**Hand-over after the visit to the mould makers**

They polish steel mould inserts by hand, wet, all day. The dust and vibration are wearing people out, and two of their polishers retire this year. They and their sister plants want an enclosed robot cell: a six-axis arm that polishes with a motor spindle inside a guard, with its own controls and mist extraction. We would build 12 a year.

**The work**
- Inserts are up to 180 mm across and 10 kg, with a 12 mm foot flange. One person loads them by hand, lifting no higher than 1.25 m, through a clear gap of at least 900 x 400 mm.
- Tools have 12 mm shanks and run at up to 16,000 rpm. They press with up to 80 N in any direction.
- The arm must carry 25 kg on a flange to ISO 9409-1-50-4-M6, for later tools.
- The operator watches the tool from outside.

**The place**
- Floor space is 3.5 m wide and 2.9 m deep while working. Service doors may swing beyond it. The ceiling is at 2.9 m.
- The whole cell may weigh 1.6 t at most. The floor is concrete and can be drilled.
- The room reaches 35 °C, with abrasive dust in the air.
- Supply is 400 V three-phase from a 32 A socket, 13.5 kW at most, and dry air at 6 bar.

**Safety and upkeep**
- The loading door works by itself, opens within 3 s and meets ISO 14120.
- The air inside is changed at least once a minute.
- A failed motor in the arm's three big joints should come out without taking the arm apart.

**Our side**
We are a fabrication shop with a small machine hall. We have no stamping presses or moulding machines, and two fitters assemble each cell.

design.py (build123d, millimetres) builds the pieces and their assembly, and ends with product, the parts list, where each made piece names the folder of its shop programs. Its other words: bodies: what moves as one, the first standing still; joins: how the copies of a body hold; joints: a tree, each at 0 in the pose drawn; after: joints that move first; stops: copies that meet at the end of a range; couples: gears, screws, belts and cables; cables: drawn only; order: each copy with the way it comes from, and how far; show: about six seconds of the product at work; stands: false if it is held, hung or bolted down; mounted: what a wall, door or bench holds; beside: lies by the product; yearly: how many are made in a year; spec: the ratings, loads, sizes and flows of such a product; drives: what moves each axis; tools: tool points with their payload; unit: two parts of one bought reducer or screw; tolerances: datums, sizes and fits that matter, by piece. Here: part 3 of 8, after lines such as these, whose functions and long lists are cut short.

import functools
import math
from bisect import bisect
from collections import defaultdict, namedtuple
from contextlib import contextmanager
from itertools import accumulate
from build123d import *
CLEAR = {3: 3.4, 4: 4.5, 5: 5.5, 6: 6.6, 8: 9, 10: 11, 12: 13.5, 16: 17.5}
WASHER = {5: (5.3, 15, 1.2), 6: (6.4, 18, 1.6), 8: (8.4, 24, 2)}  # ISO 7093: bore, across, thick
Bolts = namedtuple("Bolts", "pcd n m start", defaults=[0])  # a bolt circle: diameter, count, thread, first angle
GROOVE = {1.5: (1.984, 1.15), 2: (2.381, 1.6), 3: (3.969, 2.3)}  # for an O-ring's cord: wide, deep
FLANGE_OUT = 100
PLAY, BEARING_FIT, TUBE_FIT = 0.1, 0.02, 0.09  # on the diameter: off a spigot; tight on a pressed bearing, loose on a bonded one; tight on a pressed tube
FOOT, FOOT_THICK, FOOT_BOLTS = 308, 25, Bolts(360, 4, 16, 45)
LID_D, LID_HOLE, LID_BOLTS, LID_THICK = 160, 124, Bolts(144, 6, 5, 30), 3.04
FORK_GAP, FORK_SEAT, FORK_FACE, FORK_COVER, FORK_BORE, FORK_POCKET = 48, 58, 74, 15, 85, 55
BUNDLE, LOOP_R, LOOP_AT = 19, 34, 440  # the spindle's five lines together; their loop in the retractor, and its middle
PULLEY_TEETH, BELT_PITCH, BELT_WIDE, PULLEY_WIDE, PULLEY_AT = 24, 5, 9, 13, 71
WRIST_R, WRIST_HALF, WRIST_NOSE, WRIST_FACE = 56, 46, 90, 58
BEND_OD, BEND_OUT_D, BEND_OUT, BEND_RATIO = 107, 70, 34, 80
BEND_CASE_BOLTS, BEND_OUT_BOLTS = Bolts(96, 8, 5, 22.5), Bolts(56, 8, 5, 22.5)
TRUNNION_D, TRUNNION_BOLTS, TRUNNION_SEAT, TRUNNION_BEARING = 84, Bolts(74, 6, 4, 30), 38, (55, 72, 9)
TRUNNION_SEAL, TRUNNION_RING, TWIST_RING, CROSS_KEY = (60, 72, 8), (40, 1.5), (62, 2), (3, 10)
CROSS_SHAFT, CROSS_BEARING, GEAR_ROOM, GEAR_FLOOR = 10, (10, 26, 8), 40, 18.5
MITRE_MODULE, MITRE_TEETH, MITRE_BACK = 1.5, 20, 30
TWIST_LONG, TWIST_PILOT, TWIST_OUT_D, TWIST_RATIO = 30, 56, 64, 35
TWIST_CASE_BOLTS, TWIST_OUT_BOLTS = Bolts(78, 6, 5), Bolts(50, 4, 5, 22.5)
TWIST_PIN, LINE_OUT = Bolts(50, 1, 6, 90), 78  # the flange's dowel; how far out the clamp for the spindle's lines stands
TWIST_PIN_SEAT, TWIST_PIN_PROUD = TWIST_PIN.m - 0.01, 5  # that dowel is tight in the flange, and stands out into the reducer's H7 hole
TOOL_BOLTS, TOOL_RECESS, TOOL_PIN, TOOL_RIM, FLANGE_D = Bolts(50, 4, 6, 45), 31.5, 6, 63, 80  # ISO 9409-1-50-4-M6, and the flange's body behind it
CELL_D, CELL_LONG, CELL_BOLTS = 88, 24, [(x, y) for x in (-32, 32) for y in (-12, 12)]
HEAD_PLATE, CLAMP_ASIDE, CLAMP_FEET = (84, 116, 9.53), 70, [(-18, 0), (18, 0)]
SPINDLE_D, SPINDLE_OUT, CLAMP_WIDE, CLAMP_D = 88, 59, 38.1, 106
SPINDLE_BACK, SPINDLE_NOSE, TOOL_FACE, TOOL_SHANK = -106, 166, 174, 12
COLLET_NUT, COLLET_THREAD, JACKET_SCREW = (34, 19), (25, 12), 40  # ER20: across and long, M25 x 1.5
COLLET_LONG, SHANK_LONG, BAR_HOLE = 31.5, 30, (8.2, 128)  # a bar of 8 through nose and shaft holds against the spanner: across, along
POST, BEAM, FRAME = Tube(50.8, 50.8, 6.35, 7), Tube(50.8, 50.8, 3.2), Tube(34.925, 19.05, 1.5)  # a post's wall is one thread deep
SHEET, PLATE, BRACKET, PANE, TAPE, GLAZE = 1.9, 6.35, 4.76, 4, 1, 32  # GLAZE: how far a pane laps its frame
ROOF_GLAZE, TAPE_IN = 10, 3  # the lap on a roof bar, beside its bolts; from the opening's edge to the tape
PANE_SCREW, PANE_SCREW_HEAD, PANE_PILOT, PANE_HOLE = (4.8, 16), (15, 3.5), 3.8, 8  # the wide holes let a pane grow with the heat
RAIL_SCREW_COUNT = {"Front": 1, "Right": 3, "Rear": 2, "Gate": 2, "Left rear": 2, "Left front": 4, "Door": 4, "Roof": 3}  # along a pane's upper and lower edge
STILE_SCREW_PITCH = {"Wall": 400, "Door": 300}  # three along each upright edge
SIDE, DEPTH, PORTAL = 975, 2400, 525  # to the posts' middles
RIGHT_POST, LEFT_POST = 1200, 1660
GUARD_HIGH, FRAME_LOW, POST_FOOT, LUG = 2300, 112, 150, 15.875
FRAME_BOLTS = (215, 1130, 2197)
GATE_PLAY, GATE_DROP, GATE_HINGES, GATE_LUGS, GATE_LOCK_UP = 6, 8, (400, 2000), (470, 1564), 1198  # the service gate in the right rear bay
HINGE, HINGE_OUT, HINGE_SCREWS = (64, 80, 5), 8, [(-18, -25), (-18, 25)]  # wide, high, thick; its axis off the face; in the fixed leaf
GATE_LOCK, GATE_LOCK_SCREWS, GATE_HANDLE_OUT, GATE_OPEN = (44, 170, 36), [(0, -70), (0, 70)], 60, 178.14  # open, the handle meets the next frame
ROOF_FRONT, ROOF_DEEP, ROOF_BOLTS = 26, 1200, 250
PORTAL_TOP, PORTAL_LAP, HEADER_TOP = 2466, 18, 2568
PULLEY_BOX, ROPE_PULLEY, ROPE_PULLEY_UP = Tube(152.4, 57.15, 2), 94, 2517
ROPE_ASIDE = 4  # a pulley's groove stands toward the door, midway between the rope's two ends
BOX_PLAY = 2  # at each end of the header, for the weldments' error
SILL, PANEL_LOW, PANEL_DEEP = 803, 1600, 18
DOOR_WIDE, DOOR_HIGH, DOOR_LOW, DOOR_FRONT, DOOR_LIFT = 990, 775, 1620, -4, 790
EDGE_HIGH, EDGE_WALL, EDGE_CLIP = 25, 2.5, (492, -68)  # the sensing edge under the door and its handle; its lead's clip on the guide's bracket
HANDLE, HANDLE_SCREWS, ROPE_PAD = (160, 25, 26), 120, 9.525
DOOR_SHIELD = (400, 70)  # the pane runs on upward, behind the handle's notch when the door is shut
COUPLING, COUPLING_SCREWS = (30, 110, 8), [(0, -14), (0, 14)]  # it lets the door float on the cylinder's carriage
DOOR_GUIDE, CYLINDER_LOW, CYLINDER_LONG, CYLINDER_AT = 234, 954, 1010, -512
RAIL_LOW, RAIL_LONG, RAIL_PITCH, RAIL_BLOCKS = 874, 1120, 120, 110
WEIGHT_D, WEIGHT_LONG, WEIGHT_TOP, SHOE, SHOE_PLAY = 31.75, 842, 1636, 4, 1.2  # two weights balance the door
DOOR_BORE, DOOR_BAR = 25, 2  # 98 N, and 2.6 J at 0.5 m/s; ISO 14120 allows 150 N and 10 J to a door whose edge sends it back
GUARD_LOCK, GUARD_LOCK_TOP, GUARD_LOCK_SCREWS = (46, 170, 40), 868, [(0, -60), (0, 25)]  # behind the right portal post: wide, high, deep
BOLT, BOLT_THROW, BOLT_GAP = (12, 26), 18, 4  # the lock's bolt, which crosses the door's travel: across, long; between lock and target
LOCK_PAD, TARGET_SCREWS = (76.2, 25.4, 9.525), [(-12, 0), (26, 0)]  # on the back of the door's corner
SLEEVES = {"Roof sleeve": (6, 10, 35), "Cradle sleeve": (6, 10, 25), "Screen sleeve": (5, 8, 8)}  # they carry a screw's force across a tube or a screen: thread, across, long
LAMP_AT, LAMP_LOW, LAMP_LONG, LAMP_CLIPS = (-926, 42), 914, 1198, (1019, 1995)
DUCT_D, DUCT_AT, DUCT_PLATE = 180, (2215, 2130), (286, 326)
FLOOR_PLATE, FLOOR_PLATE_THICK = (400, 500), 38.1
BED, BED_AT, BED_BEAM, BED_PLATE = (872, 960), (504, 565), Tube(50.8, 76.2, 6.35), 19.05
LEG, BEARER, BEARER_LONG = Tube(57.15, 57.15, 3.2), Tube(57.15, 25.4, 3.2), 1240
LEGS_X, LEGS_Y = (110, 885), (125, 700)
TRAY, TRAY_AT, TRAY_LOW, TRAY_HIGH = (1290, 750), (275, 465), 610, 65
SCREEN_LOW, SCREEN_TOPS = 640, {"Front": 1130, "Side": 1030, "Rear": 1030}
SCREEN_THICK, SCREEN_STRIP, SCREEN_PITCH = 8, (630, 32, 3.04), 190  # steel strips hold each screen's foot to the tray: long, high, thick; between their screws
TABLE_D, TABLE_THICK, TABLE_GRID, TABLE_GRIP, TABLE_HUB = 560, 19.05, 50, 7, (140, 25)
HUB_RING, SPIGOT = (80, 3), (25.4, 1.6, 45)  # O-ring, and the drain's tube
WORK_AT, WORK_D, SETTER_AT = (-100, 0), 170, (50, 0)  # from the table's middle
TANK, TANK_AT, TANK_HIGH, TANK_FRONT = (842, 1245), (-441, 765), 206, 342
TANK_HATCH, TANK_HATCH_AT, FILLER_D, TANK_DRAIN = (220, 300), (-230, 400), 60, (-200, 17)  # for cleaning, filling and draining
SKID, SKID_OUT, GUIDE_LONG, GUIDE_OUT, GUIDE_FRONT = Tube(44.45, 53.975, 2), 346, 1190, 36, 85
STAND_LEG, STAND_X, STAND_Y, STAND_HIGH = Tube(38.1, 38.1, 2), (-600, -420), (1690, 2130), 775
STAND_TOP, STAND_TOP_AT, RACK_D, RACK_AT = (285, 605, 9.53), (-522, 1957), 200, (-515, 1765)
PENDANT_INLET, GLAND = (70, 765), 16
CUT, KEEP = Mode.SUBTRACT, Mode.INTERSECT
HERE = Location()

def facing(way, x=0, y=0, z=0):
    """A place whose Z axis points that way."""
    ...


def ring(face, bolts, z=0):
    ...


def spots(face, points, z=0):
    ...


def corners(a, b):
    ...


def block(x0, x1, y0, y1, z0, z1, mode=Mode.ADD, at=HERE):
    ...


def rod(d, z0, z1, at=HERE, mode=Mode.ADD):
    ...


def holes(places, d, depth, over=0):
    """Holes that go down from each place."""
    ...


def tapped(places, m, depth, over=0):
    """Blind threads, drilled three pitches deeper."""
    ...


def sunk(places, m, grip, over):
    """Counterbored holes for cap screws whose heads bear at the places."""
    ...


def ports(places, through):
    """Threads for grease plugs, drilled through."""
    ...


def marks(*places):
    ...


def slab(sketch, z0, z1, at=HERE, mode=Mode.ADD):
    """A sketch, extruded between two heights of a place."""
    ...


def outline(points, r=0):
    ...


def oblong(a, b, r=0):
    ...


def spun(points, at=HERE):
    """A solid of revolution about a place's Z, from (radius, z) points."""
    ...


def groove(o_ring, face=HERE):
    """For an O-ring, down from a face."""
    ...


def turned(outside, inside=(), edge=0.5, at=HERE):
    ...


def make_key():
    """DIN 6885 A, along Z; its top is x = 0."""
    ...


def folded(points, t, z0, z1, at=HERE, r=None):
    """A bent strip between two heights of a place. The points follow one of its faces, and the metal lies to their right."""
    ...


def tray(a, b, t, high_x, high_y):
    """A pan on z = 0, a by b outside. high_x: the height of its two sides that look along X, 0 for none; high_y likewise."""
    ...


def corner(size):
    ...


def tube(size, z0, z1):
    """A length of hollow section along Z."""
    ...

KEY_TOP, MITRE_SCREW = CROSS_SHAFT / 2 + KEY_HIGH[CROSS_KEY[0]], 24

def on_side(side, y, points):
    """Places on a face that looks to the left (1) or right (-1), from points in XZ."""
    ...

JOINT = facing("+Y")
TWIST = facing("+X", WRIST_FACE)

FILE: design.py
BEND_SCREWS = [place for place in ring(facing("+Y", y=BEND_OUT - FORK_SEAT + 12), BEND_OUT_BOLTS) if place.position.X < 20]  # none through the gears' room
WRIST_PLUGS = [facing("+Z", z=WRIST_R), facing("-Z", z=-WRIST_R)]


def wrist_outline():
    with BuildSketch(mode=Mode.PRIVATE) as side:
        Circle(WRIST_R)
        Rectangle(WRIST_FACE, WRIST_NOSE + 2, align=(Align.MIN, Align.CENTER))
        fillet(side.vertices().filter_by(lambda v: 0 < v.X < WRIST_FACE - 1), 20)
    return side.sketch


def make_wrist():
    out = BEND_OUT - FORK_SEAT
    with BuildPart() as wrist:
        slab(wrist_outline(), -WRIST_HALF, WRIST_HALF, facing("-Y"))
        rod(FORK_BORE + 3, -WRIST_HALF, out - 2, JOINT, CUT)
        rod(BEND_OUT_D, out - 2, out, JOINT, CUT)
        rod(TRUNNION_D + 1, TRUNNION_SEAT, WRIST_HALF, JOINT, CUT)
        rod(GEAR_ROOM, -GEAR_FLOOR, TRUNNION_SEAT, JOINT, CUT)
        wide, deep = GROOVE[TRUNNION_RING[1]]
        rod(GEAR_ROOM + 2 * wide, TRUNNION_SEAT - deep, TRUNNION_SEAT, JOINT, CUT)  # for the O-ring round the trunnion's spigot
        ports(WRIST_PLUGS, WRIST_R - GEAR_ROOM / 2 + 1)
        marks(Pos(0, WRIST_HALF - 5, WRIST_R))
        sunk(BEND_SCREWS, 5, 12, WRIST_HALF + 12)
        tapped(ring(JOINT, TRUNNION_BOLTS, TRUNNION_SEAT), 4, 9)
        rod(TWIST_PILOT, -4.5, 0, TWIST, CUT)
        rod(GEAR_ROOM - 4, 5 - WRIST_FACE, 0, TWIST, CUT)
        tapped(ring(TWIST, TWIST_CASE_BOLTS), 5, 9)
    return wrist.part


BEARING_AT = FORK_GAP + TRUNNION_SEAL[2] + 1
BEARING_END = BEARING_AT + TRUNNION_BEARING[2]
TRUNNION_STEPS = ([(GEAR_ROOM - PLAY, MITRE_BACK, TRUNNION_SEAT), (TRUNNION_D, TRUNNION_SEAT, WRIST_HALF), (TRUNNION_SEAL[0], WRIST_HALF, BEARING_AT),
                   (TRUNNION_BEARING[0] + BEARING_FIT, BEARING_AT, BEARING_END + 1), (44, BEARING_END + 1, PULLEY_AT - 2)],
                  [(CROSS_BEARING[1] + BEARING_FIT, MITRE_BACK, MITRE_BACK + 8), (22, MITRE_BACK + 8, PULLEY_AT - 10), (CROSS_BEARING[1] + BEARING_FIT, PULLEY_AT - 10, PULLEY_AT - 2)])


def make_trunnion():
    with BuildPart() as trunnion:
        turned(*TRUNNION_STEPS)
        sunk(ring(HERE, TRUNNION_BOLTS, TRUNNION_SEAT + 3.5), 4, 3.5, 7)
    return trunnion.part


BEARING_HOUSING_STEPS = ([(FORK_BORE - PLAY, FORK_GAP, FORK_SEAT), (BEND_OD, FORK_SEAT, BEARING_END)],
                         [(TRUNNION_SEAL[1], FORK_GAP, BEARING_AT - 1), (68, BEARING_AT - 1, BEARING_AT), (TRUNNION_BEARING[1] + BEARING_FIT, BEARING_AT, BEARING_END)])


def make_bearing_housing():
    """It carries the trunnion's bearing behind a lip seal, and comes off with both."""
    with BuildPart() as housing:
        turned(*BEARING_HOUSING_STEPS)
        holes(ring(HERE, BEND_CASE_BOLTS, BEARING_END), CLEAR[5], BEARING_END - FORK_SEAT)
    return housing.part


CROSS_COLLAR = (MITRE_BACK + CROSS_BEARING[2], PULLEY_AT - 10)  # between the bearings
CROSS_SHAFT_STEPS = [(CROSS_SHAFT - BEARING_FIT, 13, CROSS_COLLAR[0]), (13, *CROSS_COLLAR), (CROSS_SHAFT - BEARING_FIT, CROSS_COLLAR[1], PULLEY_AT + PULLEY_WIDE + 1)], []
CROSS_KEYS = [MITRE_SCREW, PULLEY_AT + PULLEY_WIDE / 2]


def make_cross_shaft():
    with BuildPart() as shaft:
        turned(*CROSS_SHAFT_STEPS)
        add([Pos(KEY_TOP, 0, z) * make_key() for z in CROSS_KEYS], mode=CUT)
    return shaft.part


TWIST_FACE = WRIST_FACE + TWIST_LONG
TOOL_FLANGE_STEPS = [(FLANGE_D, TWIST_FACE - 2, TWIST_FACE + 3), (TOOL_RIM, TWIST_FACE + 3, FLANGE_OUT)], [(TWIST_OUT_D, TWIST_FACE - 2, TWIST_FACE), (26, TWIST_FACE, FLANGE_OUT - 6), (TOOL_RECESS, FLANGE_OUT - 6, FLANGE_OUT)]


def make_tool_flange():
    """ISO 9409-1-50-4-M6."""
    with BuildPart() as flange:
        turned(*TOOL_FLANGE_STEPS)
        sunk(ring(HERE, TWIST_OUT_BOLTS, FLANGE_OUT - 5.5), 5, 7, 6)
        holes(ring(HERE, TOOL_BOLTS, FLANGE_OUT), 6, 12)
        holes([Pos(TOOL_BOLTS.pcd / 2, 0, FLANGE_OUT)], TOOL_PIN, 12)
        holes(ring(HERE, TWIST_PIN, FLANGE_OUT), TWIST_PIN_SEAT, 12)
        marks(Rot(0, 0, 30) * facing("+X", FLANGE_D / 2, 0, TWIST_FACE + 1))
    return flange.part


def make_line_holder():
    """A band round the tool flange, with a rubber-lined clamp toward -Y that takes the lines' pull ahead of the load cell; their pinch screws are left out"""
    out, bore = LINE_OUT, BUNDLE
    with BuildPart() as holder:
        with BuildSketch(Plane.XY.offset(TWIST_FACE + 3)):
            Circle(TOOL_RIM / 2 + 4)
            with Locations((0, -out / 2)):
                Rectangle(20, out)
            with Locations((0, -out)):
                Circle(bore / 2 + 4)
                Circle(bore / 2, mode=CUT)
            Circle(TOOL_RIM / 2, mode=CUT)
        extrude(amount=8)
    return holder.part


def make_load_cell():
    with BuildPart() as cell:
        turned([(TOOL_RECESS - PLAY, -4, 0), (CELL_D, 0, CELL_LONG)], edge=1)
        sunk(ring(HERE, TOOL_BOLTS, 10), 6, 10, CELL_LONG)
        slab(Pos(TOOL_BOLTS.pcd / 2, 0) * oblong(TOOL_PIN + 2, TOOL_PIN + 0.02, 3), 0, 8, mode=CUT)
        holes(spots(HERE, CELL_BOLTS, CELL_LONG), 6, 12)
    return cell.part


def make_head_plate():
    a, b, thick = HEAD_PLATE
    with BuildPart() as plate:
        slab(Pos(0, CLAMP_ASIDE + CLAMP_WIDE / 2 - b / 2) * oblong(a, b, 6), 0, thick)
        holes(spots(HERE, CELL_BOLTS, thick), CLEAR[6], thick)
        holes(spots(Pos(0, CLAMP_ASIDE), CLAMP_FEET, thick), CLEAR[8], thick)
    return plate.part


CLAMP_LUG, CLAMP_SLIT = SPINDLE_OUT + CLAMP_D / 2 + 9, 2
CLAMP_SCREWS = [facing("-X", -14, y, CLAMP_LUG) for y in (-10, 10)]


def clamp_outline():
    """In XZ: the foot, the collar and the lug."""
    with BuildSketch(mode=Mode.PRIVATE) as side:
        with Locations((0, SPINDLE_OUT)):
            Circle(CLAMP_D / 2)
        add(outline([(-30, 0), (30, 0), (30, 44), (14, 44), (14, CLAMP_LUG + 7), (-14, CLAMP_LUG + 7), (-14, 44), (-30, 44)]))
        fillet(side.vertices().filter_by(lambda v: 1 < v.Y < CLAMP_LUG), 8)
    return side.sketch


def make_spindle_clamp():
    """A slit collar: it stands on z = 0, and its bore lies along Y."""
    with BuildPart() as clamp:
        slab(clamp_outline(), -CLAMP_WIDE / 2, CLAMP_WIDE / 2, facing("-Y"))
        rod(SPINDLE_D, -CLAMP_WIDE / 2, CLAMP_WIDE / 2, facing("+Y", z=SPINDLE_OUT), CUT)
        block(-CLAMP_SLIT / 2, CLAMP_SLIT / 2, -CLAMP_WIDE / 2, CLAMP_WIDE / 2, SPINDLE_OUT, CLAMP_LUG + 10, CUT)
        holes(spots(facing("-Z"), CLAMP_FEET), 8, 24)
        holes(CLAMP_SCREWS, CLEAR[6], 14)
        holes(CLAMP_SCREWS, 6, 30)
    return clamp.part


COLLET_SEAT = TOOL_FACE - COLLET_NUT[1]


def make_spindle_body():
    """Along Z, with the clamp's middle at the origin."""
    with BuildPart() as body:
        turned([(104, SPINDLE_BACK, -CLAMP_WIDE / 2), (SPINDLE_D, -CLAMP_WIDE / 2, 70), (80, 70, SPINDLE_NOSE)], edge=3)
        rod(46, -60, 90, mode=CUT)
        rod(30.1, SPINDLE_BACK + 12, SPINDLE_NOSE, mode=CUT)
        rod(COLLET_NUT[0] + 1, COLLET_SEAT - 1, SPINDLE_NOSE, mode=CUT)
        rod(12, 48, 66, facing("-X", z=SPINDLE_BACK + 12))  # purge air
        rod(22, -14, 0, Pos(0, 0, SPINDLE_BACK))  # keyed socket
        rod(BAR_HOLE[0], -SPINDLE_D / 2, 0, facing("+X", z=BAR_HOLE[1]), CUT)
    return body.part


def make_spindle_jacket():
    with BuildPart() as jacket:
        turned([(102, 0, 48)], [(SPINDLE_D, 0, 48)], 1.5)
        holes([facing("+X", 51, 0, JACKET_SCREW)], 5, 8)
    return jacket.part


def make_spindle_shaft():
    thread, long = COLLET_THREAD
    with BuildPart() as shaft:
        turned([(30, SPINDLE_BACK + 12.1, -58), (45, -58, 88), (30, 88, COLLET_SEAT), (thread, COLLET_SEAT, COLLET_SEAT + long)])
        rod(TOOL_SHANK + 4, TOOL_FACE - COLLET_LONG - 2, TOOL_FACE, mode=CUT)
        rod(BAR_HOLE[0], -16, 16, facing("+X", z=BAR_HOLE[1]), CUT)
    return shaft.part


def make_collet():
    """ER20 for a 12 mm shank, with its nut; the cone and slits are left out"""
    thread, long = COLLET_THREAD
    with BuildPart() as collet:
        turned([(COLLET_NUT[0], COLLET_SEAT, TOOL_FACE)], [(thread, COLLET_SEAT, COLLET_SEAT + long + 1), (TOOL_SHANK, COLLET_SEAT + long + 1, TOOL_FACE)])
        turned([(TOOL_SHANK + 4, TOOL_FACE - COLLET_LONG, TOOL_FACE - 1)], [(TOOL_SHANK, TOOL_FACE - COLLET_LONG, TOOL_FACE - 1)])
        for side in (-1, 1):  # for the spanner
            block(side * 15, side * 18, -12, 12, SPINDLE_NOSE + 1, TOOL_FACE, CUT)
    return collet.part


def make_disc_tool():
    with BuildPart() as tool:
        turned([(TOOL_SHANK, -SHANK_LONG, 0), (56, 0, 10)], edge=1)
    return tool.part


# ---------------------------------------------------------------- guard
HALF = POST.w / 2
FRAME_HIGH = GUARD_HIGH - FRAME_LOW
BAYS = {"Front": SIDE - PORTAL, "Right": RIGHT_POST, "Rear": SIDE, "Left rear": DEPTH - LEFT_POST, "Left front": LEFT_POST, "Gate": SIDE - 2 * GATE_PLAY}  # from post to post

ROPE_OUT, SIDES = PORTAL - ROPE_PULLEY, {"left": -1, "right": 1}
DOOR_MIDDLE, DOOR_BACK = DOOR_FRONT + FRAME.h / 2, DOOR_FRONT + FRAME.h


def around(turn, z, across=0, out=HALF):
    """A place on a face of a post; turn 0 is the face that looks to +X."""
    return Rot(0, 0, turn) * facing("+X", out, across, z)


def make_post_foot():
    with BuildPart() as foot:
        slab(oblong(POST_FOOT, POST_FOOT, 3), 0, PLATE)
        holes(spots(HERE, corners(POST_FOOT - 44, POST_FOOT - 44)[::3], PLATE), CLEAR[12], PLATE)
    return foot.part


def guard_post(turns):
    with BuildPart() as post:
        tube(POST, PLATE, GUARD_HIGH)
        holes([around(turn, z) for turn in turns for z in FRAME_BOLTS], 6, POST.wall)
    return post.part


def make_corner_post():
    return guard_post((0, 90))


def make_middle_post():
    return guard_post((0, 180))


HINGE_AT = (HALF + GATE_PLAY / 2, HALF + HINGE_OUT)  # from the middle of its post
GATE_LOCK_AT = Pos(0, HALF, GATE_LOCK_UP) * Rot(0, 0, 180) * facing("-Y")


def hinge_screws(up):
    return on_side(1, HALF, [(HINGE_AT[0] + x, up + z) for x, z in HINGE_SCREWS])


def make_hinge_post():
    with BuildPart() as post:
        add(guard_post((180,)))
        holes([place for up in GATE_HINGES for place in hinge_screws(up)], 6, POST.wall)
    return post.part


def make_lock_post():
    with BuildPart() as post:
        add(guard_post((270,)))
        holes(spots(GATE_LOCK_AT, GATE_LOCK_SCREWS), 5, POST.wall)
    return post.part


def make_frame_lug():
    with BuildPart() as lug:
        block(0, FRAME.w, -FRAME.h / 2, FRAME.h / 2, -LUG, 0)
    return lug.part


FRONT_PANELS = {"Upper": (PANEL_LOW, GUARD_HIGH - 5), "Lower": (FRAME_LOW, SILL - POST.h - 2)}
PANEL_SCREW_OUT = 12
CYLINDER_SCREWS = [(CYLINDER_AT, CYLINDER_LOW + 15), (CYLINDER_AT, CYLINDER_LOW + CYLINDER_LONG - 15)]
RAIL_SCREWS = [RAIL_LOW + 20 + RAIL_PITCH * k for k in range(10)]
HEADER_SCREWS = [(x, PORTAL_TOP - PORTAL_LAP / 2) for x in (-11, 11)]
GUARD_LOCK_AT = Pos(0, HALF, GUARD_LOCK_TOP - GUARD_LOCK[1] / 2) * Rot(0, 0, 180) * facing("-Y")  # from the middle of its post, with X toward the door and Y up


def panel_screws(name):
    low, high = FRONT_PANELS[name]
    return [low + 60, (low + high) / 2, high - 60]


def portal_post(side):
    """side 1: the right one."""
    outward, inward = (0, 180)[::side]
    with BuildPart() as post:
        tube(POST, PLATE, PORTAL_TOP)
        holes([around(outward, z) for z in FRAME_BOLTS], 6, POST.wall)
        holes([around(inward, z, side * (HALF - PANEL_SCREW_OUT)) for name in FRONT_PANELS for z in panel_screws(name)], 5, POST.wall)
        holes(on_side(1, HALF, HEADER_SCREWS), 6, POST.wall)
        if side > 0:
            holes(on_side(1, HALF, [(0, z) for z in RAIL_SCREWS]), 4, POST.wall)
            holes(spots(GUARD_LOCK_AT, GUARD_LOCK_SCREWS), 5, POST.wall)
        else:
            holes(on_side(1, HALF, [(x + PORTAL, z) for x, z in CYLINDER_SCREWS]), 6, POST.wall)
    return post.part


def make_left_portal_post():
    return portal_post(-1)


def make_right_portal_post():
    return portal_post(1)


def make_sill():
    with BuildPart() as sill:
        tube(POST, HALF - PORTAL, PORTAL - HALF)
    return sill.part


BOX_LOW, BOX_AT = PORTAL_TOP - PORTAL_LAP, PORTAL + HALF + PULLEY_BOX.wall + BOX_PLAY - PULLEY_BOX.w / 2
BOX_Y = HALF + PULLEY_BOX.wall - PULLEY_BOX.h / 2  # its back wall lies on the post


def pulley_box(side):
    with BuildPart() as box:
        tube(PULLEY_BOX, BOX_LOW, HEADER_TOP)
        holes(on_side(1, PULLEY_BOX.h / 2, [(side * (PORTAL - ROPE_PULLEY / 2 - BOX_AT), ROPE_PULLEY_UP)]), CLEAR[5], PULLEY_BOX.h)
        holes(on_side(1, PULLEY_BOX.h / 2, [(side * (PORTAL - BOX_AT) + x, z) for x, z in HEADER_SCREWS]), CLEAR[8], PULLEY_BOX.wall)
    return box.part


def make_left_pulley_box():
    return pulley_box(-1)


def make_right_pulley_box():
    return pulley_box(1)


def make_box_cap():
    with BuildPart() as cap:
        slab(oblong(PULLEY_BOX.w, PULLEY_BOX.h, corner(PULLEY_BOX)), 0, SHEET)
    return cap.part


def make_header():
    with BuildPart() as header:
        tube(BEAM, PULLEY_BOX.w / 2 - BOX_AT, BOX_AT - PULLEY_BOX.w / 2)
        holes([around(0, 0)], 4, BEAM.wall)  # vent
    return header.part


ROPE_PULLEY_STEPS = [(24, -26, ROPE_ASIDE - 7), (ROPE_PULLEY + 1, ROPE_ASIDE - 7, ROPE_ASIDE + 7), (24, ROPE_ASIDE + 7, 26)], [(9.7, -26, 26)]
ROPE_GROOVE, AXLE = 3.15, (9.525, 53)


def make_rope_pulley():
    """Its short hub looks into the cell."""
    with BuildPart() as pulley:
        turned(*ROPE_PULLEY_STEPS)
        add(spun([(ROPE_PULLEY / 2 - 3, -ROPE_GROOVE / 2), (ROPE_PULLEY, -ROPE_GROOVE / 2), (ROPE_PULLEY, ROPE_GROOVE / 2), (ROPE_PULLEY / 2 - 3, ROPE_GROOVE / 2)], Pos(0, 0, ROPE_ASIDE)), mode=CUT)
    return pulley.part


def make_pulley_axle():
    d, long = AXLE
    with BuildPart() as axle:
        rod(d, -long / 2, long / 2)
        tapped([Pos(0, 0, long / 2), facing("-Z", z=-long / 2)], 5, 10)
    return axle.part


def make_rope_stud():
    """Swaged on the rope's end; it sets the rope's length."""
    with BuildPart() as stud:
        with BuildSketch():
            RegularPolygon(8, 6, major_radius=False)
        extrude(amount=10)
        turned([(10, -50, 0)])
        holes([Pos(0, 0, 10)], 3.2, 30)
    return stud.part


def make_counterweight():
    with BuildPart() as weight:
        rod(WEIGHT_D, -WEIGHT_LONG, 0)
        tapped([HERE, facing("-Z", z=-WEIGHT_LONG)], 8, 16)
    return weight.part


def make_weight_shoe():
    """It runs in the post's bore, clear of its round corners, its seam and the screws' tips."""
    out = HALF - POST.wall - SHOE_PLAY
    with BuildPart() as shoe:
        slab(oblong(2 * out, 2 * out, 8.5), 0, SHOE)
        for turn in range(0, 360, 90):
            block(out - 1.5, out + 1, -6, 6, 0, SHOE, CUT, Rot(0, 0, turn))
        holes([Pos(0, 0, SHOE)], CLEAR[8], SHOE)
    return shoe.part


def make_rope_eye():
    with BuildPart() as eye:
        rod(8, -12, 0)
        rod(18, 0, 5)
        with Locations(facing("+Y", z=15)):
            Torus(10, 3.5)
    return eye.part


UPPER_PANE_UP = FRAME_LOW + 0.75 * FRAME_HIGH
PANES_UP = (FRAME_LOW + FRAME_HIGH / 4, UPPER_PANE_UP)


def along_rail(name, long):
    count = RAIL_SCREW_COUNT[name]
    return [long * ((k + 0.5) / count - 0.5) for k in range(count)]


def along_stile(name, *middles):
    return [middle + k * STILE_SCREW_PITCH[name] for middle in middles for k in (-1, 0, 1)]


def pilots(stations, side=1):
    """For the panes' screws, along a frame's tube."""
    holes(on_side(side, FRAME.h / 2, [(0, z) for z in stations]), PANE_PILOT, FRAME.wall)


def glazed_stile(side):
    """The panes lie to +Y on side 1."""
    with BuildPart() as stile:
        tube(FRAME, FRAME_LOW, GUARD_HIGH)
        holes(on_side(1, FRAME.h / 2, [(0, FRAME_BOLTS[-1] - 25)]), 6, FRAME.h)
        pilots(along_stile("Wall", *PANES_UP), side)
    return stile.part


def bolted_stile(side):
    """The post lies to -X."""
    with BuildPart() as stile:
        add(glazed_stile(side))
        sunk([facing("+X", FRAME.wall - FRAME.w / 2, 0, z) for z in FRAME_BOLTS], 6, FRAME.wall, FRAME.w)
    return stile.part


def make_stile():
    return bolted_stile(1)


def make_mirrored_stile():
    return bolted_stile(-1)


def make_gate_stile():
    return glazed_stile(1)


def make_fixed_leaf():
    """With the pin. The hinge's axis is Z, and the post's face lies to -Y."""
    wide, high, thick = HINGE
    with BuildPart() as leaf:
        block(-wide / 2, -7.5, -HINGE_OUT, thick - HINGE_OUT, -high / 2, high / 2)
        for end in (-1, 1):
            block(-8, 0, -7, thick - HINGE_OUT, end * high / 4, end * high / 2)
            rod(14, end * high / 4, end * high / 2)
        rod(8, -high / 4, high / 4)
        holes(on_side(1, thick - HINGE_OUT, HINGE_SCREWS), CLEAR[6], thick)
    return leaf.part


def make_moving_leaf():
    wide, high, thick = HINGE
    with BuildPart() as leaf:
        block(7.5, wide / 2, -HINGE_OUT, thick - HINGE_OUT, -high / 2, high / 2)
        block(0, 8, -7, thick - HINGE_OUT, 0.1 - high / 4, high / 4 - 0.1)
        rod(14, 0.1 - high / 4, high / 4 - 0.1)
        rod(8.1, -high / 4, high / 4, mode=CUT)
    return leaf.part


def make_gate_lock():
    """The blade of its escape release passes between post and gate, and is pushed from inside the cell."""
    a, b, deep = GATE_LOCK
    with BuildPart() as lock:
        slab(oblong(a, b, 3), 0, deep)
        block(0, HALF + 4, -12, 12, 4, 16)
        block(HALF + 1, HALF + 4, -12, 12, -POST.h - 25, 4)
        block(-12, 12, -16, 16, deep - 20, deep, CUT)  # the tongue's mouth
        sunk(spots(HERE, GATE_LOCK_SCREWS, 8), 5, 8, deep)
    return lock.part


GATE_PAD_AT = HALF + GATE_PLAY + 38.1  # from the lock's post


def make_gate_handle():
    """On the gate's pad, z = 0; its coded tongue reaches over the lock, toward -X."""
    deep, top = GATE_LOCK[2] - PLATE, GATE_HANDLE_OUT - PLATE
    with BuildPart() as handle:
        slab(oblong(40, 176, 6), 0, 6)
        block(-10, 10, -62, 62, 6, top)
        block(-10, 10, -48, 48, 6, top - 14, CUT)
        block(-GATE_PAD_AT - 4, -10, -12, 12, deep + 3, deep + 9)
        block(-20, -14, -12, 12, 6, deep + 3)
        block(-GATE_PAD_AT - 4, 4 - GATE_PAD_AT, -12, 12, deep - 16, deep + 3)
        holes(spots(HERE, ISOLATOR_SCREWS, 6), CLEAR[5], 6)
    return handle.part


def sleeved(places, name, across, wall):
    """A sleeve goes in through the tube's near wall and bears on the far one."""
    m, d, _ = SLEEVES[name]
    holes(places, d + 0.5, wall + 1)
    holes(places, CLEAR[m], across)


def rail_long(bay):
    return BAYS[bay] - POST.w - 2 * FRAME.w


def make_rail(bay):
    with BuildPart() as rail:
        tube(FRAME, -rail_long(bay) / 2, rail_long(bay) / 2)
        pilots(along_rail(bay, rail_long(bay)))
        if bay in ("Front", "Rear", "Gate"):
            holes([around(0, 0, out=FRAME.w / 2)], 4, FRAME.wall)  # vent
        else:
            sleeved([around(0, z, out=FRAME.w / 2) for z in (-ROOF_BOLTS, ROOF_BOLTS)], "Roof sleeve", FRAME.w, FRAME.wall)
    return rail.part


ROOF_WIDE = 2 * SIDE + FRAME.w
OPENINGS = {bay: (rail_long(bay), FRAME_HIGH / 2 - 2 * FRAME.w) for bay in BAYS}
OPENINGS |= {"Roof": (ROOF_WIDE / 2 - 2 * FRAME.w, ROOF_DEEP - 2 * FRAME.w), "Door": (DOOR_WIDE - 2 * FRAME.w, DOOR_HIGH - 2 * FRAME.w)}
PANES = {name: (a + 2 * (ROOF_GLAZE if name == "Roof" else GLAZE), b + 2 * GLAZE) for name, (a, b) in OPENINGS.items()}
# in the door's pane, whose +Y is down: room for the carriage's plate, the guide's bracket, the handle's screws and the lock's target
DOOR_NOTCHES = [(-DOOR_WIDE / 2, DOOR_HIGH / 2 - DOOR_GUIDE, 62, 66), (DOOR_WIDE / 2, DOOR_HIGH / 2 - DOOR_GUIDE, 46, 170), (0, DOOR_HIGH / 2, 150, 50),
                (DOOR_WIDE / 2, DOOR_HIGH / 2, 2 * LOCK_PAD[0] + 10, 2 * LOCK_PAD[1] + 8)]


def pane_screws(name):
    """From a pane's middle."""
    a, b = OPENINGS[name]
    points = [(x, side * (b + FRAME.w) / 2) for side in (-1, 1) for x in along_rail(name, a)]
    if name != "Roof":
        points += [(side * (a + FRAME.w) / 2, y) for side in (-1, 1) for y in along_stile("Door" if name == "Door" else "Wall", 0)]
    return points


def make_pane(name):
    with BuildPart() as sheet:
        with BuildSketch() as shape:
            Rectangle(*PANES[name])
            if name == "Door":
                with Locations((0, -DOOR_HIGH / 2)):
                    Rectangle(DOOR_SHIELD[0], 2 * DOOR_SHIELD[1])
                for x, y, a, b in DOOR_NOTCHES:
                    with Locations((x, y)):
                        Rectangle(a, b, mode=CUT)
            fillet(shape.vertices(), 3)
        extrude(amount=PANE)
        holes(spots(HERE, pane_screws(name), PANE), PANE_HOLE, PANE)
    return sheet.part


def make_tape(name):
    """It seals a pane to its frame."""
    (a, b), (inner_a, inner_b) = PANES[name], OPENINGS[name]
    with BuildPart() as tape:
        slab(oblong(a - 2, b - 2), 0, TAPE)
        slab(oblong(inner_a + 2 * TAPE_IN, inner_b + 2 * TAPE_IN), 0, TAPE, mode=CUT)
        holes(spots(HERE, pane_screws(name), TAPE), PANE_SCREW[0] + 0.2, TAPE)
        for x, y, a, b in DOOR_NOTCHES * (name == "Door"):
            slab(Pos(x, y) * oblong(a + 2, b + 2), 0, TAPE, mode=CUT)
    return tape.part


def make_pane_screw():
    """It cuts its own thread in the tube's wall."""
    (d, long), (across, high) = PANE_SCREW, PANE_SCREW_HEAD
    with BuildPart() as screw:
        add(spun([(0, -long), (0.5, -long), (d / 2, d - long), (d / 2, 0), (across / 2, 0), (across / 2, 1), (4.7, 1.2), (3.2, high), (0, high)]))
        with BuildSketch(Plane.XY.offset(high)):
            RegularPolygon(2, 6, major_radius=False)
        extrude(amount=-2.2, mode=CUT)
    return screw.part


DUCT_IN_PANE = (DUCT_AT[0] - 1.5 * RIGHT_POST, UPPER_PANE_UP - DUCT_AT[1])
DUCT_SCREWS = corners(DUCT_D + 10, DUCT_D + 10)


def make_duct_pane():
    with BuildPart() as sheet:
        add(make_pane("Right"))
        holes([Pos(*DUCT_IN_PANE, PANE)], DUCT_D - 10, PANE)
        holes(spots(Pos(*DUCT_IN_PANE), DUCT_SCREWS, PANE), 8, PANE)
    return sheet.part


def make_duct_plate():
    """It fills the pane's upper rear corner; the duct's axis is the origin."""
    right, top = DEPTH - HALF - FRAME.w - 1 - DUCT_AT[0], GUARD_HIGH - FRAME.w - 1 - DUCT_AT[1]
    with BuildPart() as plate:
        slab(Pos(right - DUCT_PLATE[0] / 2, top - DUCT_PLATE[1] / 2) * oblong(*DUCT_PLATE, 3), 0, SHEET)
        holes([Pos(0, 0, SHEET)], DUCT_D - 10, SHEET)
        holes(spots(HERE, DUCT_SCREWS, SHEET), CLEAR[6], SHEET)
    return plate.part


ROOF_STATIONS = {side: [post / 2 + z - ROOF_FRONT for z in (-ROOF_BOLTS, ROOF_BOLTS)] for side, post in ((1, RIGHT_POST), (-1, LEFT_POST))}


def make_roof_beam():
    with BuildPart() as beam:
        tube(FRAME, -ROOF_WIDE / 2, ROOF_WIDE / 2)
        pilots([side * ROOF_WIDE / 4 + z for side in (-1, 1) for z in along_rail("Roof", OPENINGS["Roof"][0])])
    return beam.part


def make_roof_bar():
    with BuildPart() as bar:
        tube(FRAME, FRAME.w, ROOF_DEEP - FRAME.w)
        sunk(on_side(1, FRAME.wall - FRAME.h / 2, [(0, z) for stations in ROOF_STATIONS.values() for z in stations]), 6, FRAME.wall, FRAME.h)
    return bar.part


def front_panel(name):
    """Its face is z = 0, and -Y is up."""
    low, high = FRONT_PANELS[name]
    wide = 2 * (PORTAL - HALF - WASHER[5][2])  # washers take up the welded portal's error
    with BuildPart() as panel:
        tray(wide, high - low, SHEET, PANEL_DEEP, PANEL_DEEP)
        holes([facing(way, side * wide / 2, (low + high) / 2 - z, PANEL_SCREW_OUT) for side, way in ((1, "+X"), (-1, "-X")) for z in panel_screws(name)], CLEAR[5], SHEET)
        if name == "Upper":  # the raised door's handle stands in this notch
            slab(Pos(0, (high - low) / 2) * oblong(HANDLE[0] + 8, 2 * (DOOR_LOW + HANDLE[1] + 1 - low), 3), 0, 30, mode=CUT)
    return panel.part


def make_upper_panel():
    return front_panel("Upper")


def make_lower_panel():
    return front_panel("Lower")


HANDLE_HOLES = [(-HANDLE_SCREWS / 2, 0), (HANDLE_SCREWS / 2, 0)]


def make_door_stile():
    with BuildPart() as stile:
        tube(FRAME, 0, DOOR_HIGH)
        pilots(along_stile("Door", DOOR_HIGH / 2))
    return stile.part


def make_door_rail():
    with BuildPart() as rail:
        tube(FRAME, FRAME.w - DOOR_WIDE / 2, DOOR_WIDE / 2 - FRAME.w)
        holes([around(0, z, out=FRAME.w / 2) for z in (-ROPE_OUT, ROPE_OUT)], CLEAR[10], FRAME.wall)
        sunk(on_side(1, FRAME.wall - FRAME.h / 2, [(0, z) for z, _ in HANDLE_HOLES]), 5, FRAME.wall, FRAME.h)
        pilots(along_rail("Door", OPENINGS["Door"][0]))
    return rail.part


def make_rope_pad():
    with BuildPart() as anchor:
        block(-18, 18, -FRAME.h / 2, FRAME.h / 2, 0, ROPE_PAD)
        holes([Pos(0, 0, ROPE_PAD)], 10, ROPE_PAD)
    return anchor.part


def make_door_handle():
    """Its underside is level with the door's."""
    wide, high, deep = HANDLE
    low = -FRAME.w / 2
    with BuildPart() as handle:
        slab(Pos(0, low + high / 2) * oblong(wide, high, 2), 0, deep)
        block(-48, 48, low + 3, low + high - 4, 3, deep, CUT)
        holes(spots(facing("-Z"), HANDLE_HOLES), 5, 14)
    return handle.part


def make_door_edge():
    """A hollow rubber section with a contact strip in its nose and plugged ends, and a second length under the handle; it hangs from y = 0."""
    lengths = [(0, FRAME.h, DOOR_WIDE), (-(FRAME.h + HANDLE[2]) / 2, HANDLE[2], HANDLE[0])]
    with BuildPart() as edge:
        for x, wide, long in lengths:
            slab(Pos(x, -EDGE_HIGH / 2) * oblong(wide, EDGE_HIGH, 2), -long / 2, long / 2)
            slab(Pos(x, -EDGE_HIGH / 2) * oblong(wide - 2 * EDGE_WALL, EDGE_HIGH - 2 * EDGE_WALL, 4), 5 - long / 2, long / 2 - 5, mode=CUT)
    return edge.part


def make_lead_clip():
    """The lead runs along Y, beside the screw at the origin."""
    with BuildPart() as clip:
        block(-5, 10, -5, 5, 0, 2.4)
        rod(7.4, -5, 5, facing("+Y", 10, 0, 3.7))
        rod(5, -5, 5, facing("+Y", 10, 0, 3.7), CUT)
        rod(CLEAR[4], 0, 3, mode=CUT)
    return clip.part


def make_lock_pad():
    long, high, thick = LOCK_PAD
    with BuildPart() as pad:
        block(-long / 2, long / 2, -high / 2, high / 2, 0, thick)
        holes(spots(HERE, TARGET_SCREWS, thick), 6, thick)
    return pad.part


# The bolt's axis, in the lock and over the pad.
BOLT_UP, BOLT_OUT = DOOR_LOW - DOOR_LIFT + LOCK_PAD[1] / 2 + GUARD_LOCK[1] / 2 - GUARD_LOCK_TOP, GUARD_LOCK[2] / 2
BOLT_AT, TARGET_END = facing("+X", GUARD_LOCK[0] / 2, BOLT_UP, BOLT_OUT), PORTAL - GUARD_LOCK[0] / 2 - BOLT_GAP
LOCK_PAD_AT = Pos(DOOR_WIDE / 2 - LOCK_PAD[0] / 2 - 2, DOOR_BACK, DOOR_LOW + LOCK_PAD[1] / 2) * Rot(0, 0, 180) * facing("-Y")


def make_lock_target():
    """On its pad, z = 0; the bolt comes from -X."""
    end, out = LOCK_PAD_AT.position.X - TARGET_END, HALF + BOLT_OUT - DOOR_BACK - LOCK_PAD[2]
    with BuildPart() as target:
        block(end, LOCK_PAD[0] / 2, -LOCK_PAD[1] / 2, LOCK_PAD[1] / 2, 0, out + 12)
        sunk(spots(HERE, TARGET_SCREWS, 12), 6, 12, out)
        holes([facing("-X", end, 0, out)], BOLT[0] + 3, BOLT_THROW)
    return target.part


def make_guard_lock():
    wide, high, deep = GUARD_LOCK
    with BuildPart() as lock:
        slab(oblong(wide, high, 3), 0, deep)
        sunk(spots(HERE, GUARD_LOCK_SCREWS, 8), 5, 8, deep)
        rod(BOLT[0] + PLAY, -BOLT[1], 0, BOLT_AT, CUT)
        rod(BOLT[0] + 4 + PLAY, -BOLT[1], 4 + BOLT_THROW - BOLT[1], BOLT_AT, CUT)
    return lock.part


def make_lock_bolt():
    """Drawn back; its collar ends its throw."""
    d, long = BOLT
    with BuildPart() as bolt:
        turned([(d + 4, -long, 4 - long), (d, 4 - long, 0)])
    return bolt.part


CARRIAGE_FACE, CYLINDER_GRIP = 32, 28.5
CARRIAGE_SCREWS = [(0, -40), (0, 40)]


def make_cylinder_barrel():
    with BuildPart() as cylinder:
        slab(oblong(40, 40, 3), 0, CYLINDER_LONG)
        rod(DOOR_BORE, 30, CYLINDER_LONG - 30, mode=CUT)
        block(0, 21, -3, 3, 30, CYLINDER_LONG - 30, CUT)
        sunk(on_side(1, CYLINDER_GRIP - 20, [(0, z - CYLINDER_LOW) for _, z in CYLINDER_SCREWS]), 6, CYLINDER_GRIP, 14)
    return cylinder.part


def make_cylinder_carriage():
    """With its piston; at the top of the stroke it meets the end cap."""
    with BuildPart() as carriage:
        rod(DOOR_BORE - PLAY, -80, 80)
        block(0, 21, -2.9, 2.9, -50, 50)
        block(20.1, CARRIAGE_FACE, -19, 19, -60, 60)
        holes([facing("+X", CARRIAGE_FACE, y, z) for y, z in CARRIAGE_SCREWS], 6, 9)
    return carriage.part


def make_door_coupling():
    """Stiff along the stroke, and free by 2 mm toward the carriage; its two halves are drawn as one"""
    a, b, thick = COUPLING
    with BuildPart() as coupling:
        slab(oblong(a, b, 3), 0, thick)
        holes(spots(HERE, CARRIAGE_SCREWS, thick), CLEAR[6], thick)
        holes(spots(HERE, COUPLING_SCREWS, thick), 6, thick)
    return coupling.part


def make_carriage_plate():
    """The door's back is x = 0; the slots take up the welded door's error."""
    middle = HALF + 20 - DOOR_BACK
    with BuildPart() as plate:
        block(0, middle + 16, -28, 28, 0, BRACKET)
        for _, y in COUPLING_SCREWS:
            slab(Pos(middle, y) * oblong(CLEAR[6] + 4, CLEAR[6], 3.2), 0, BRACKET, mode=CUT)
    return plate.part


def make_guide_rail():
    with BuildPart() as rail:
        slab(outline([(-7.5, 0), (7.5, 0), (7.5, 4), (5.5, 6), (5.5, 9), (7.5, 11), (7.5, 15), (-7.5, 15), (-7.5, 11), (-5.5, 9), (-5.5, 6), (-7.5, 4)]), RAIL_LOW, RAIL_LOW + RAIL_LONG)
        sunk(on_side(1, 9.7, [(0, z) for z in RAIL_SCREWS]), 4, 9.7, 6)
    return rail.part


def make_guide_block():
    with BuildPart() as carriage:
        block(-17, 17, 4.3, 24, -30, 30)
        slab(outline([(-7.6, 4), (7.6, 4), (5.6, 6), (5.6, 9), (7.6, 11), (7.6, 15.1), (-7.6, 15.1), (-7.6, 11), (-5.6, 9), (-5.6, 6)]), -31, 31, mode=CUT)
        holes(on_side(1, 24, corners(26, 26)), 4, 6)
    return carriage.part


BLOCK_SCREWS = [(PORTAL + x, up + z) for up in (-RAIL_BLOCKS / 2, RAIL_BLOCKS / 2) for x, z in corners(26, 26)]


def make_guide_bracket():
    inner = -(CYLINDER_AT + CARRIAGE_FACE)
    with BuildPart() as bracket:
        folded([(PORTAL + 21, HALF + 24), (inner, HALF + 24), (inner, DOOR_BACK)], BRACKET, -80, 80, r=BRACKET + 0.3)
        holes(on_side(1, HALF + 24 + BRACKET, BLOCK_SCREWS), CLEAR[4], BRACKET)
        holes(on_side(1, HALF + 24 + BRACKET, [EDGE_CLIP]), 4, BRACKET)
    return bracket.part


def make_lamp():
    with BuildPart() as lamp:
        turned([(47, 0, 12), (43, 12, LAMP_LONG - 18), (47, LAMP_LONG - 18, LAMP_LONG), (22, LAMP_LONG, LAMP_LONG + 24)], edge=3)
    return lamp.part


def make_lamp_clip():
    with BuildPart() as clip:
        rod(47, -14, 14)
        block(0, 20, FRAME.h / 2 + TAPE + PANE - LAMP_AT[1], -12, -14, 14)
        rod(43, -14, 14, mode=CUT)
        block(-18, 18, 0, 30, -14, 14, CUT)
    return clip.part


# ---------------------------------------------------------------- table, tank and tool stand
def make_floor_plate():
    with BuildPart() as plate:
        slab(oblong(*FLOOR_PLATE, 20), 0, FLOOR_PLATE_THICK)
        holes(ring(HERE, FOOT_BOLTS, FLOOR_PLATE_THICK), 16, FLOOR_PLATE_THICK)
        holes(spots(HERE, corners(FLOOR_PLATE[0] - 80, FLOOR_PLATE[1] - 80), FLOOR_PLATE_THICK), 18, FLOOR_PLATE_THICK)
    return plate.part


def mitred(size, long):
    """A tube along Z whose ends are cut at 45 degrees; its long side looks to +X."""
    tube(size, -long / 2, long / 2)
    slab(outline([(size.w / 2, -long / 2), (size.w / 2, long / 2), (-size.w / 2, long / 2 - size.w), (-size.w / 2, size.w - long / 2)]), -size.h, size.h, facing("-Y"), KEEP)


def make_bed_beam(long):
    with BuildPart() as beam:
        mitred(BED_BEAM, long)
        holes([around(0, end * (long / 2 - inset), across, BED_BEAM.w / 2) for end in (-1, 1) for inset in (14, 146, 173) for across in (-21, 21)], 8, BED_BEAM.wall)
    return beam.part


def make_bed_plate():
    with BuildPart() as plate:
        slab(oblong(BED[0] - 4, BED[1] - 4, 4), 0, BED_PLATE)
        holes(spots(HERE, corners(BED[0] - 160, BED[1] - 160), BED_PLATE), 25, BED_PLATE)  # for the floor anchors
    return plate.part


BED_TOP = BED_BEAM.h + BED_PLATE
TABLE_AT = (LEGS_X[0], TRAY_AT[1])
TABLE_SCREWS, HUB_SCREWS = [(0, -TABLE_GRID), (0, TABLE_GRID)], [(0, -25), (0, 25)]
TRAY_DRAIN, TRAY_FEEDS = (-280, 560), [(-300, 400), (430, 520)]


def make_table_leg():
    with BuildPart() as leg:
        tube(LEG, BED_TOP, TRAY_LOW - BEARER.h)
        holes([around(90, BED_TOP + 60, out=LEG.w / 2)], 4, LEG.wall)  # vent
    return leg.part


def make_bearer():
    with BuildPart() as bearer:
        tube(BEARER, -BEARER_LONG / 2, BEARER_LONG / 2)
    return bearer.part


def make_table_beam():
    with BuildPart() as beam:
        block(-BEARER.w / 2, BEARER.w / 2, LEGS_Y[0] + BEARER.w / 2 - TABLE_AT[1], LEGS_Y[1] - BEARER.w / 2 - TABLE_AT[1], -BEARER.h, 0)
        holes(spots(HERE, HUB_SCREWS), CLEAR[10], BEARER.h)
    return beam.part


SCREEN_SCREW_UP = SCREEN_LOW + SCREEN_STRIP[1] / 2
STRIP_SCREWS = [(k - 1.5) * SCREEN_PITCH for k in range(4)]
STRIPS_AT = {TRAY[0]: [side * (SCREEN_STRIP[0] / 2 + 5) for side in (-1, 1)], TRAY[1]: [0]}
SCREEN_LONG = {TRAY[0]: TRAY[0] - 14, TRAY[1]: TRAY[1] - 2 * SCREEN_THICK - 6}  # the side screens stand between the other two


def screen_screws(long):
    return [middle + x for middle in STRIPS_AT[long] for x in STRIP_SCREWS]

def make_tray():
    """Its ends are welded in, to hold the coolant."""
    with BuildPart() as pan:
        tray(TRAY[0] - 2 * SHEET, TRAY[1], SHEET, 0, TRAY_HIGH)
        floor = Pos(-TRAY_AT[0], -TRAY_AT[1], SHEET)
        holes(spots(floor * Pos(*TABLE_AT), HUB_SCREWS), CLEAR[10], SHEET)
        holes(spots(floor, [TRAY_DRAIN]), SPIGOT[0] + PLAY, SHEET)
        holes(spots(floor, TRAY_FEEDS), GLAND, SHEET)
        holes([around(turn, SCREEN_SCREW_UP - TRAY_LOW, across, TRAY[1] / 2) for turn in (90, 270) for across in screen_screws(TRAY[0])], CLEAR[5], SHEET)
    return pan.part


def make_tray_end():
    """Its lower edge is y = 0."""
    with BuildPart() as end:
        slab(Pos(0, TRAY_HIGH / 2) * oblong(TRAY[1], TRAY_HIGH, 2 * SHEET), 0, SHEET)
        holes(spots(HERE, [(x, SCREEN_SCREW_UP - TRAY_LOW) for x in screen_screws(TRAY[1])], SHEET), CLEAR[5], SHEET)
    return end.part


def make_drain_spigot():
    d, wall, long = SPIGOT
    with BuildPart() as spigot:
        rod(d, -long, 0)
        rod(d - 2 * wall, -long, 0, mode=CUT)
    return spigot.part


def make_hose_clip():
    """With the hose's end that it squeezes."""
    d, _, long = SPIGOT
    with BuildPart() as clip:
        turned([(d + 7, -long, 8 - long), (d + 9, 8 - long, 20 - long), (d + 7, 20 - long, 28 - long)], [(d, -long, 28 - long)])
        rod(9, -12, 12, facing("+Y", d / 2 + 8, 0, 14 - long))
    return clip.part


NOZZLE_UP, NOZZLE_BEND, NOZZLE_TURN, NOZZLE_LONG = 85, 50, 105, 110


def make_coolant_nozzle():
    """A jointed hose on a bulkhead stem; it leans toward +X."""
    with BuildPart() as nozzle:
        with BuildLine(Plane.XZ) as way:
            stem = Line((0, -30), (0, NOZZLE_UP))
            bend = JernArc(stem @ 1, stem % 1, NOZZLE_BEND, -NOZZLE_TURN)
            PolarLine(bend @ 1, NOZZLE_LONG, 90 - NOZZLE_TURN)
        with BuildSketch(Plane.XY.offset(-30)):
            Circle(6)
            Circle(3, mode=CUT)
        sweep(path=way.line)
        turned([(GLAND, -8, 0), (24, 0, 6)], [(10, -8, 6)])
    return nozzle.part


def make_screen(long, top):
    """Its lower edge is y = 0; the holes let it grow round its sleeves."""
    with BuildPart() as screen:
        slab(Pos(0, (top - SCREEN_LOW) / 2) * oblong(SCREEN_LONG[long], top - SCREEN_LOW, 3), 0, SCREEN_THICK)
        holes(spots(HERE, [(x, SCREEN_SCREW_UP - SCREEN_LOW) for x in screen_screws(long)], SCREEN_THICK), SLEEVES["Screen sleeve"][1] + 2, SCREEN_THICK)
    return screen.part


def make_screen_strip():
    long, high, thick = SCREEN_STRIP
    with BuildPart() as strip:
        slab(oblong(long, high, 3), 0, thick)
        holes(spots(HERE, [(x, 0) for x in STRIP_SCREWS], thick), CLEAR[5], thick)
    return strip.part


TABLE_HUB_STEPS = [(TABLE_HUB[0], 0, TABLE_HUB[1])], []
TABLE_HOLES = [(x, y) for x in range(-250, 251, TABLE_GRID) for y in range(-250, 251, TABLE_GRID) if math.hypot(x, y) < TABLE_D / 2 - 20 and (x, y) not in TABLE_SCREWS]


def make_table_hub():
    """All its threads are blind, and its O-ring keeps the coolant from the tray's two holes."""
    with BuildPart() as hub:
        turned(*TABLE_HUB_STEPS)
        groove(HUB_RING, facing("-Z"))
        tapped(spots(HERE, TABLE_SCREWS, TABLE_HUB[1]) + spots(facing("-Z"), HUB_SCREWS), 10, 15)
    return hub.part


def make_table():
    with BuildPart() as table:
        rod(TABLE_D, 0, TABLE_THICK)
        holes(spots(HERE, TABLE_HOLES, TABLE_THICK), 8, TABLE_THICK)
        sunk(spots(HERE, TABLE_SCREWS, TABLE_GRIP), 10, TABLE_GRIP, TABLE_THICK)
    return table.part


def make_workpiece():
    """A domed mould insert."""
    with BuildPart() as work:
        rod(WORK_D, 0, 12)
        with BuildSketch(Plane.XZ):
            with Locations((0, 12)):
                Ellipse(WORK_D / 2 - 15, 50)
            Rectangle(WORK_D, 100, align=(Align.MIN, Align.MIN), mode=KEEP)
        revolve(axis=Axis.Z)
    return work.part


TOE_CLAMP = [(-26, 12), (12, 12), (12, 0), (24, 0), (24, 22.225), (-26, 22.225)]


def make_toe_clamp():
    with BuildPart() as clamp:
        slab(outline(TOE_CLAMP), -12.7, 12.7, facing("-Y"))
        holes([Pos(0, 0, 22.225)], CLEAR[8], 11)
    return clamp.part


def make_tool_setter():
    with BuildPart() as setter:
        rod(8, -14, 0)
        turned([(36, 0, 70), (54, 70, 105)], edge=2)
        slab(Pos(48, 0) * oblong(160, 44, 12), 105, 118)
        rod(6, 0, 215, facing("+X", z=62))
    return setter.part


def make_tank():
    """Its front and back are welded on."""
    with BuildPart() as tank:
        tray(*TANK, SHEET, TANK_HIGH, 0)
    return tank.part


def make_tank_back():
    """It stands above the rim, and keeps the lid in place."""
    high = TANK_HIGH + 10
    with BuildPart() as plate:
        slab(Pos(0, high / 2) * oblong(TANK[0], high, 2), 0, SHEET)
        holes([Pos(*TANK_DRAIN, SHEET)], SPIGOT[0] + PLAY, SHEET)
    return plate.part


def make_drain_valve():
    """Shut, on the end of its spigot."""
    d, _, long = SPIGOT
    with BuildPart() as valve:
        turned([(d + 2, -long - 70, -long - 42), (d + 14, -long - 42, 22 - long)], edge=1)
        rod(d, -long, 22 - long, mode=CUT)
        rod(d - 5, -long - 70, -long - 34, mode=CUT)
        rod(10, 0, 32, facing("+Y", z=-long - 20))
        block(-8, 80, 32, 35, -long - 28, -long - 12)
    return valve.part


def make_tank_front():
    half = TANK[0] / 2
    with BuildPart() as plate:
        slab(outline([(-half, 0), (half, 0), (half, TANK_FRONT - 40), (half - 40, TANK_FRONT), (40 - half, TANK_FRONT), (-half, TANK_FRONT - 40)], 2), 0, SHEET)
    return plate.part


FILTER_AT, FILTER_SIZE, FILTER_INLET, PUMP_AT = (170, 300), (460, 340, 150), (-100, -100), (-280, -430)
FILTER_SCREWS, PUMP_SCREWS = corners(FILTER_SIZE[0] - 60, FILTER_SIZE[1] - 60), Bolts(110, 4, 6, 45)
TANK_HATCH_SCREWS = corners(TANK_HATCH[0] + 22, TANK_HATCH[1] - 40)


def make_tank_lid():
    """Its lips hang over the tank's sides."""
    half = TANK[0] / 2 + 2 * LID_THICK + 0.5
    with BuildPart() as lid:
        folded([(-half, -22), (-half, LID_THICK), (half, LID_THICK), (half, -22)], LID_THICK, 1 - TANK[1] / 2, TANK[1] / 2 - 1, facing("-Y"))
        holes(spots(Pos(*FILTER_AT), FILTER_SCREWS, LID_THICK) + ring(Pos(*PUMP_AT), PUMP_SCREWS, LID_THICK), CLEAR[6], LID_THICK)
        holes(spots(HERE, [FILTER_AT, PUMP_AT], LID_THICK), 80, LID_THICK)
        slab(Pos(*TANK_HATCH_AT) * oblong(*TANK_HATCH, 12), 0, LID_THICK, mode=CUT)
        holes(spots(Pos(*TANK_HATCH_AT), TANK_HATCH_SCREWS, LID_THICK), 5, LID_THICK)
    return lid.part


def make_tank_hatch():
    with BuildPart() as hatch:
        slab(oblong(TANK_HATCH[0] + 44, TANK_HATCH[1] + 44, 12), 0, SHEET)
        holes(spots(HERE, TANK_HATCH_SCREWS, SHEET), CLEAR[5], SHEET)
        holes([Pos(0, 0, SHEET)], FILLER_D, SHEET)
    return hatch.part


def make_filler_cap():
    """With its dipstick."""
    with BuildPart() as cap:
        turned([(6, 30 - TANK_HIGH, -14), (FILLER_D - 1, -14, 0), (FILLER_D + 12, 0, 14)], edge=1)
    return cap.part


def make_coolant_filter():
    a, b, high = FILTER_SIZE
    with BuildPart() as housing:
        slab(oblong(a, b, 6), 0, high - 14)
        slab(oblong(a + 12, b + 12, 8), high - 14, high)
        slab(oblong(a - 4, b - 4, 5), 14, high - 3, mode=CUT)
        holes([Pos(0, 0, 15)], 76, 15)
        holes([Pos(*FILTER_INLET, high)], 32, 4)
        holes([Pos(*FILTER_INLET, high) * Pos(40, 40)], 13, 4)
        holes(spots(facing("-Z"), FILTER_SCREWS), 6, 12)
    return housing.part


def make_coolant_pump():
    with BuildPart() as pump:
        turned([(76, -190, 0), (130, 0, 14), (100, 14, 112)], edge=2)
        holes(ring(facing("-Z"), PUMP_SCREWS), 6, 12)
    return pump.part


def make_skid():
    with BuildPart() as skid:
        tube(SKID, 30 - TANK[1] / 2, TANK[1] / 2 - 30)
    return skid.part


def make_tank_track():
    with BuildPart() as sole:
        block(-GUIDE_OUT - 9.525, GUIDE_OUT + 9.525, 0, GUIDE_LONG, 0, LID_THICK)
        for y in (300, GUIDE_LONG - 100):  # ears for the floor anchors, clear of the skid
            slab(Pos(GUIDE_OUT + 14, y) * oblong(50, 36, 6), 0, LID_THICK)
            holes([Pos(GUIDE_OUT + 25, y, LID_THICK)], 9, LID_THICK)
    return sole.part


def make_tank_guide():
    with BuildPart() as bar:
        block(-9.525, 9.525, 0, GUIDE_LONG, 0, 12.7)
    return bar.part


def make_stand_leg():
    with BuildPart() as leg:
        tube(STAND_LEG, PLATE, STAND_HIGH)
        holes([around(90, 60, out=STAND_LEG.w / 2)], 4, STAND_LEG.wall)  # vent
    return leg.part


STAND_SPAN = [b - a - STAND_LEG.w for a, b in (STAND_X, STAND_Y)]
DRESSER_AT = (-470, 1915)


def make_stand_rail(long):
    with BuildPart() as rail:
        tube(STAND_LEG, -long / 2, long / 2)
        holes(on_side(-1, STAND_LEG.h / 2, [(0, 0)]), 4, STAND_LEG.wall)  # vent
    return rail.part


def make_stand_brace():
    """It crosses between two legs at 45 degrees."""
    long = STAND_SPAN[1] * math.sqrt(2)
    with BuildPart() as brace:
        tube(FRAME, -long / 2 - FRAME.w, long / 2 + FRAME.w)
        block(-long, long, -FRAME.h, FRAME.h, -STAND_SPAN[1] / 2, STAND_SPAN[1] / 2, KEEP, Rot(0, 45, 0))
        holes([around(0, 0, out=FRAME.w / 2)], 4, FRAME.wall)  # vent
    return brace.part


def make_stand_top():
    a, b, thick = STAND_TOP
    top = Pos(-STAND_TOP_AT[0], -STAND_TOP_AT[1], thick)
    with BuildPart() as plate:
        slab(oblong(a, b, 8), 0, thick)
        holes(spots(top, [RACK_AT, DRESSER_AT]), 10, thick)
    return plate.part


RACK_HIGH = SHANK_LONG + 1
RACK_STEPS, RACK_TOOLS = ([(100, 0, 12), (RACK_D, 12, RACK_HIGH)], [(CLEAR[10], 0, RACK_HIGH)]), Bolts(140, 4, 12, 20)


def make_tool_rack():
    with BuildPart() as rack:
        turned(*RACK_STEPS)
        holes(ring(HERE, RACK_TOOLS, RACK_HIGH), TOOL_SHANK + 0.2, RACK_HIGH)
    return rack.part


TOOL_HEADS = {"Bonnet": [(20, 0), (20, 5), (17, 11), (10, 16), (0, 18)], "Teardrop": [(8, 0), (12, 6), (10, 13), (4, 21), (0, 23)],
              "Drum": [(15, 0), (15, 18), (0, 18)], "Cap": [(22, 0), (22, 6), (12, 10), (0, 11)]}
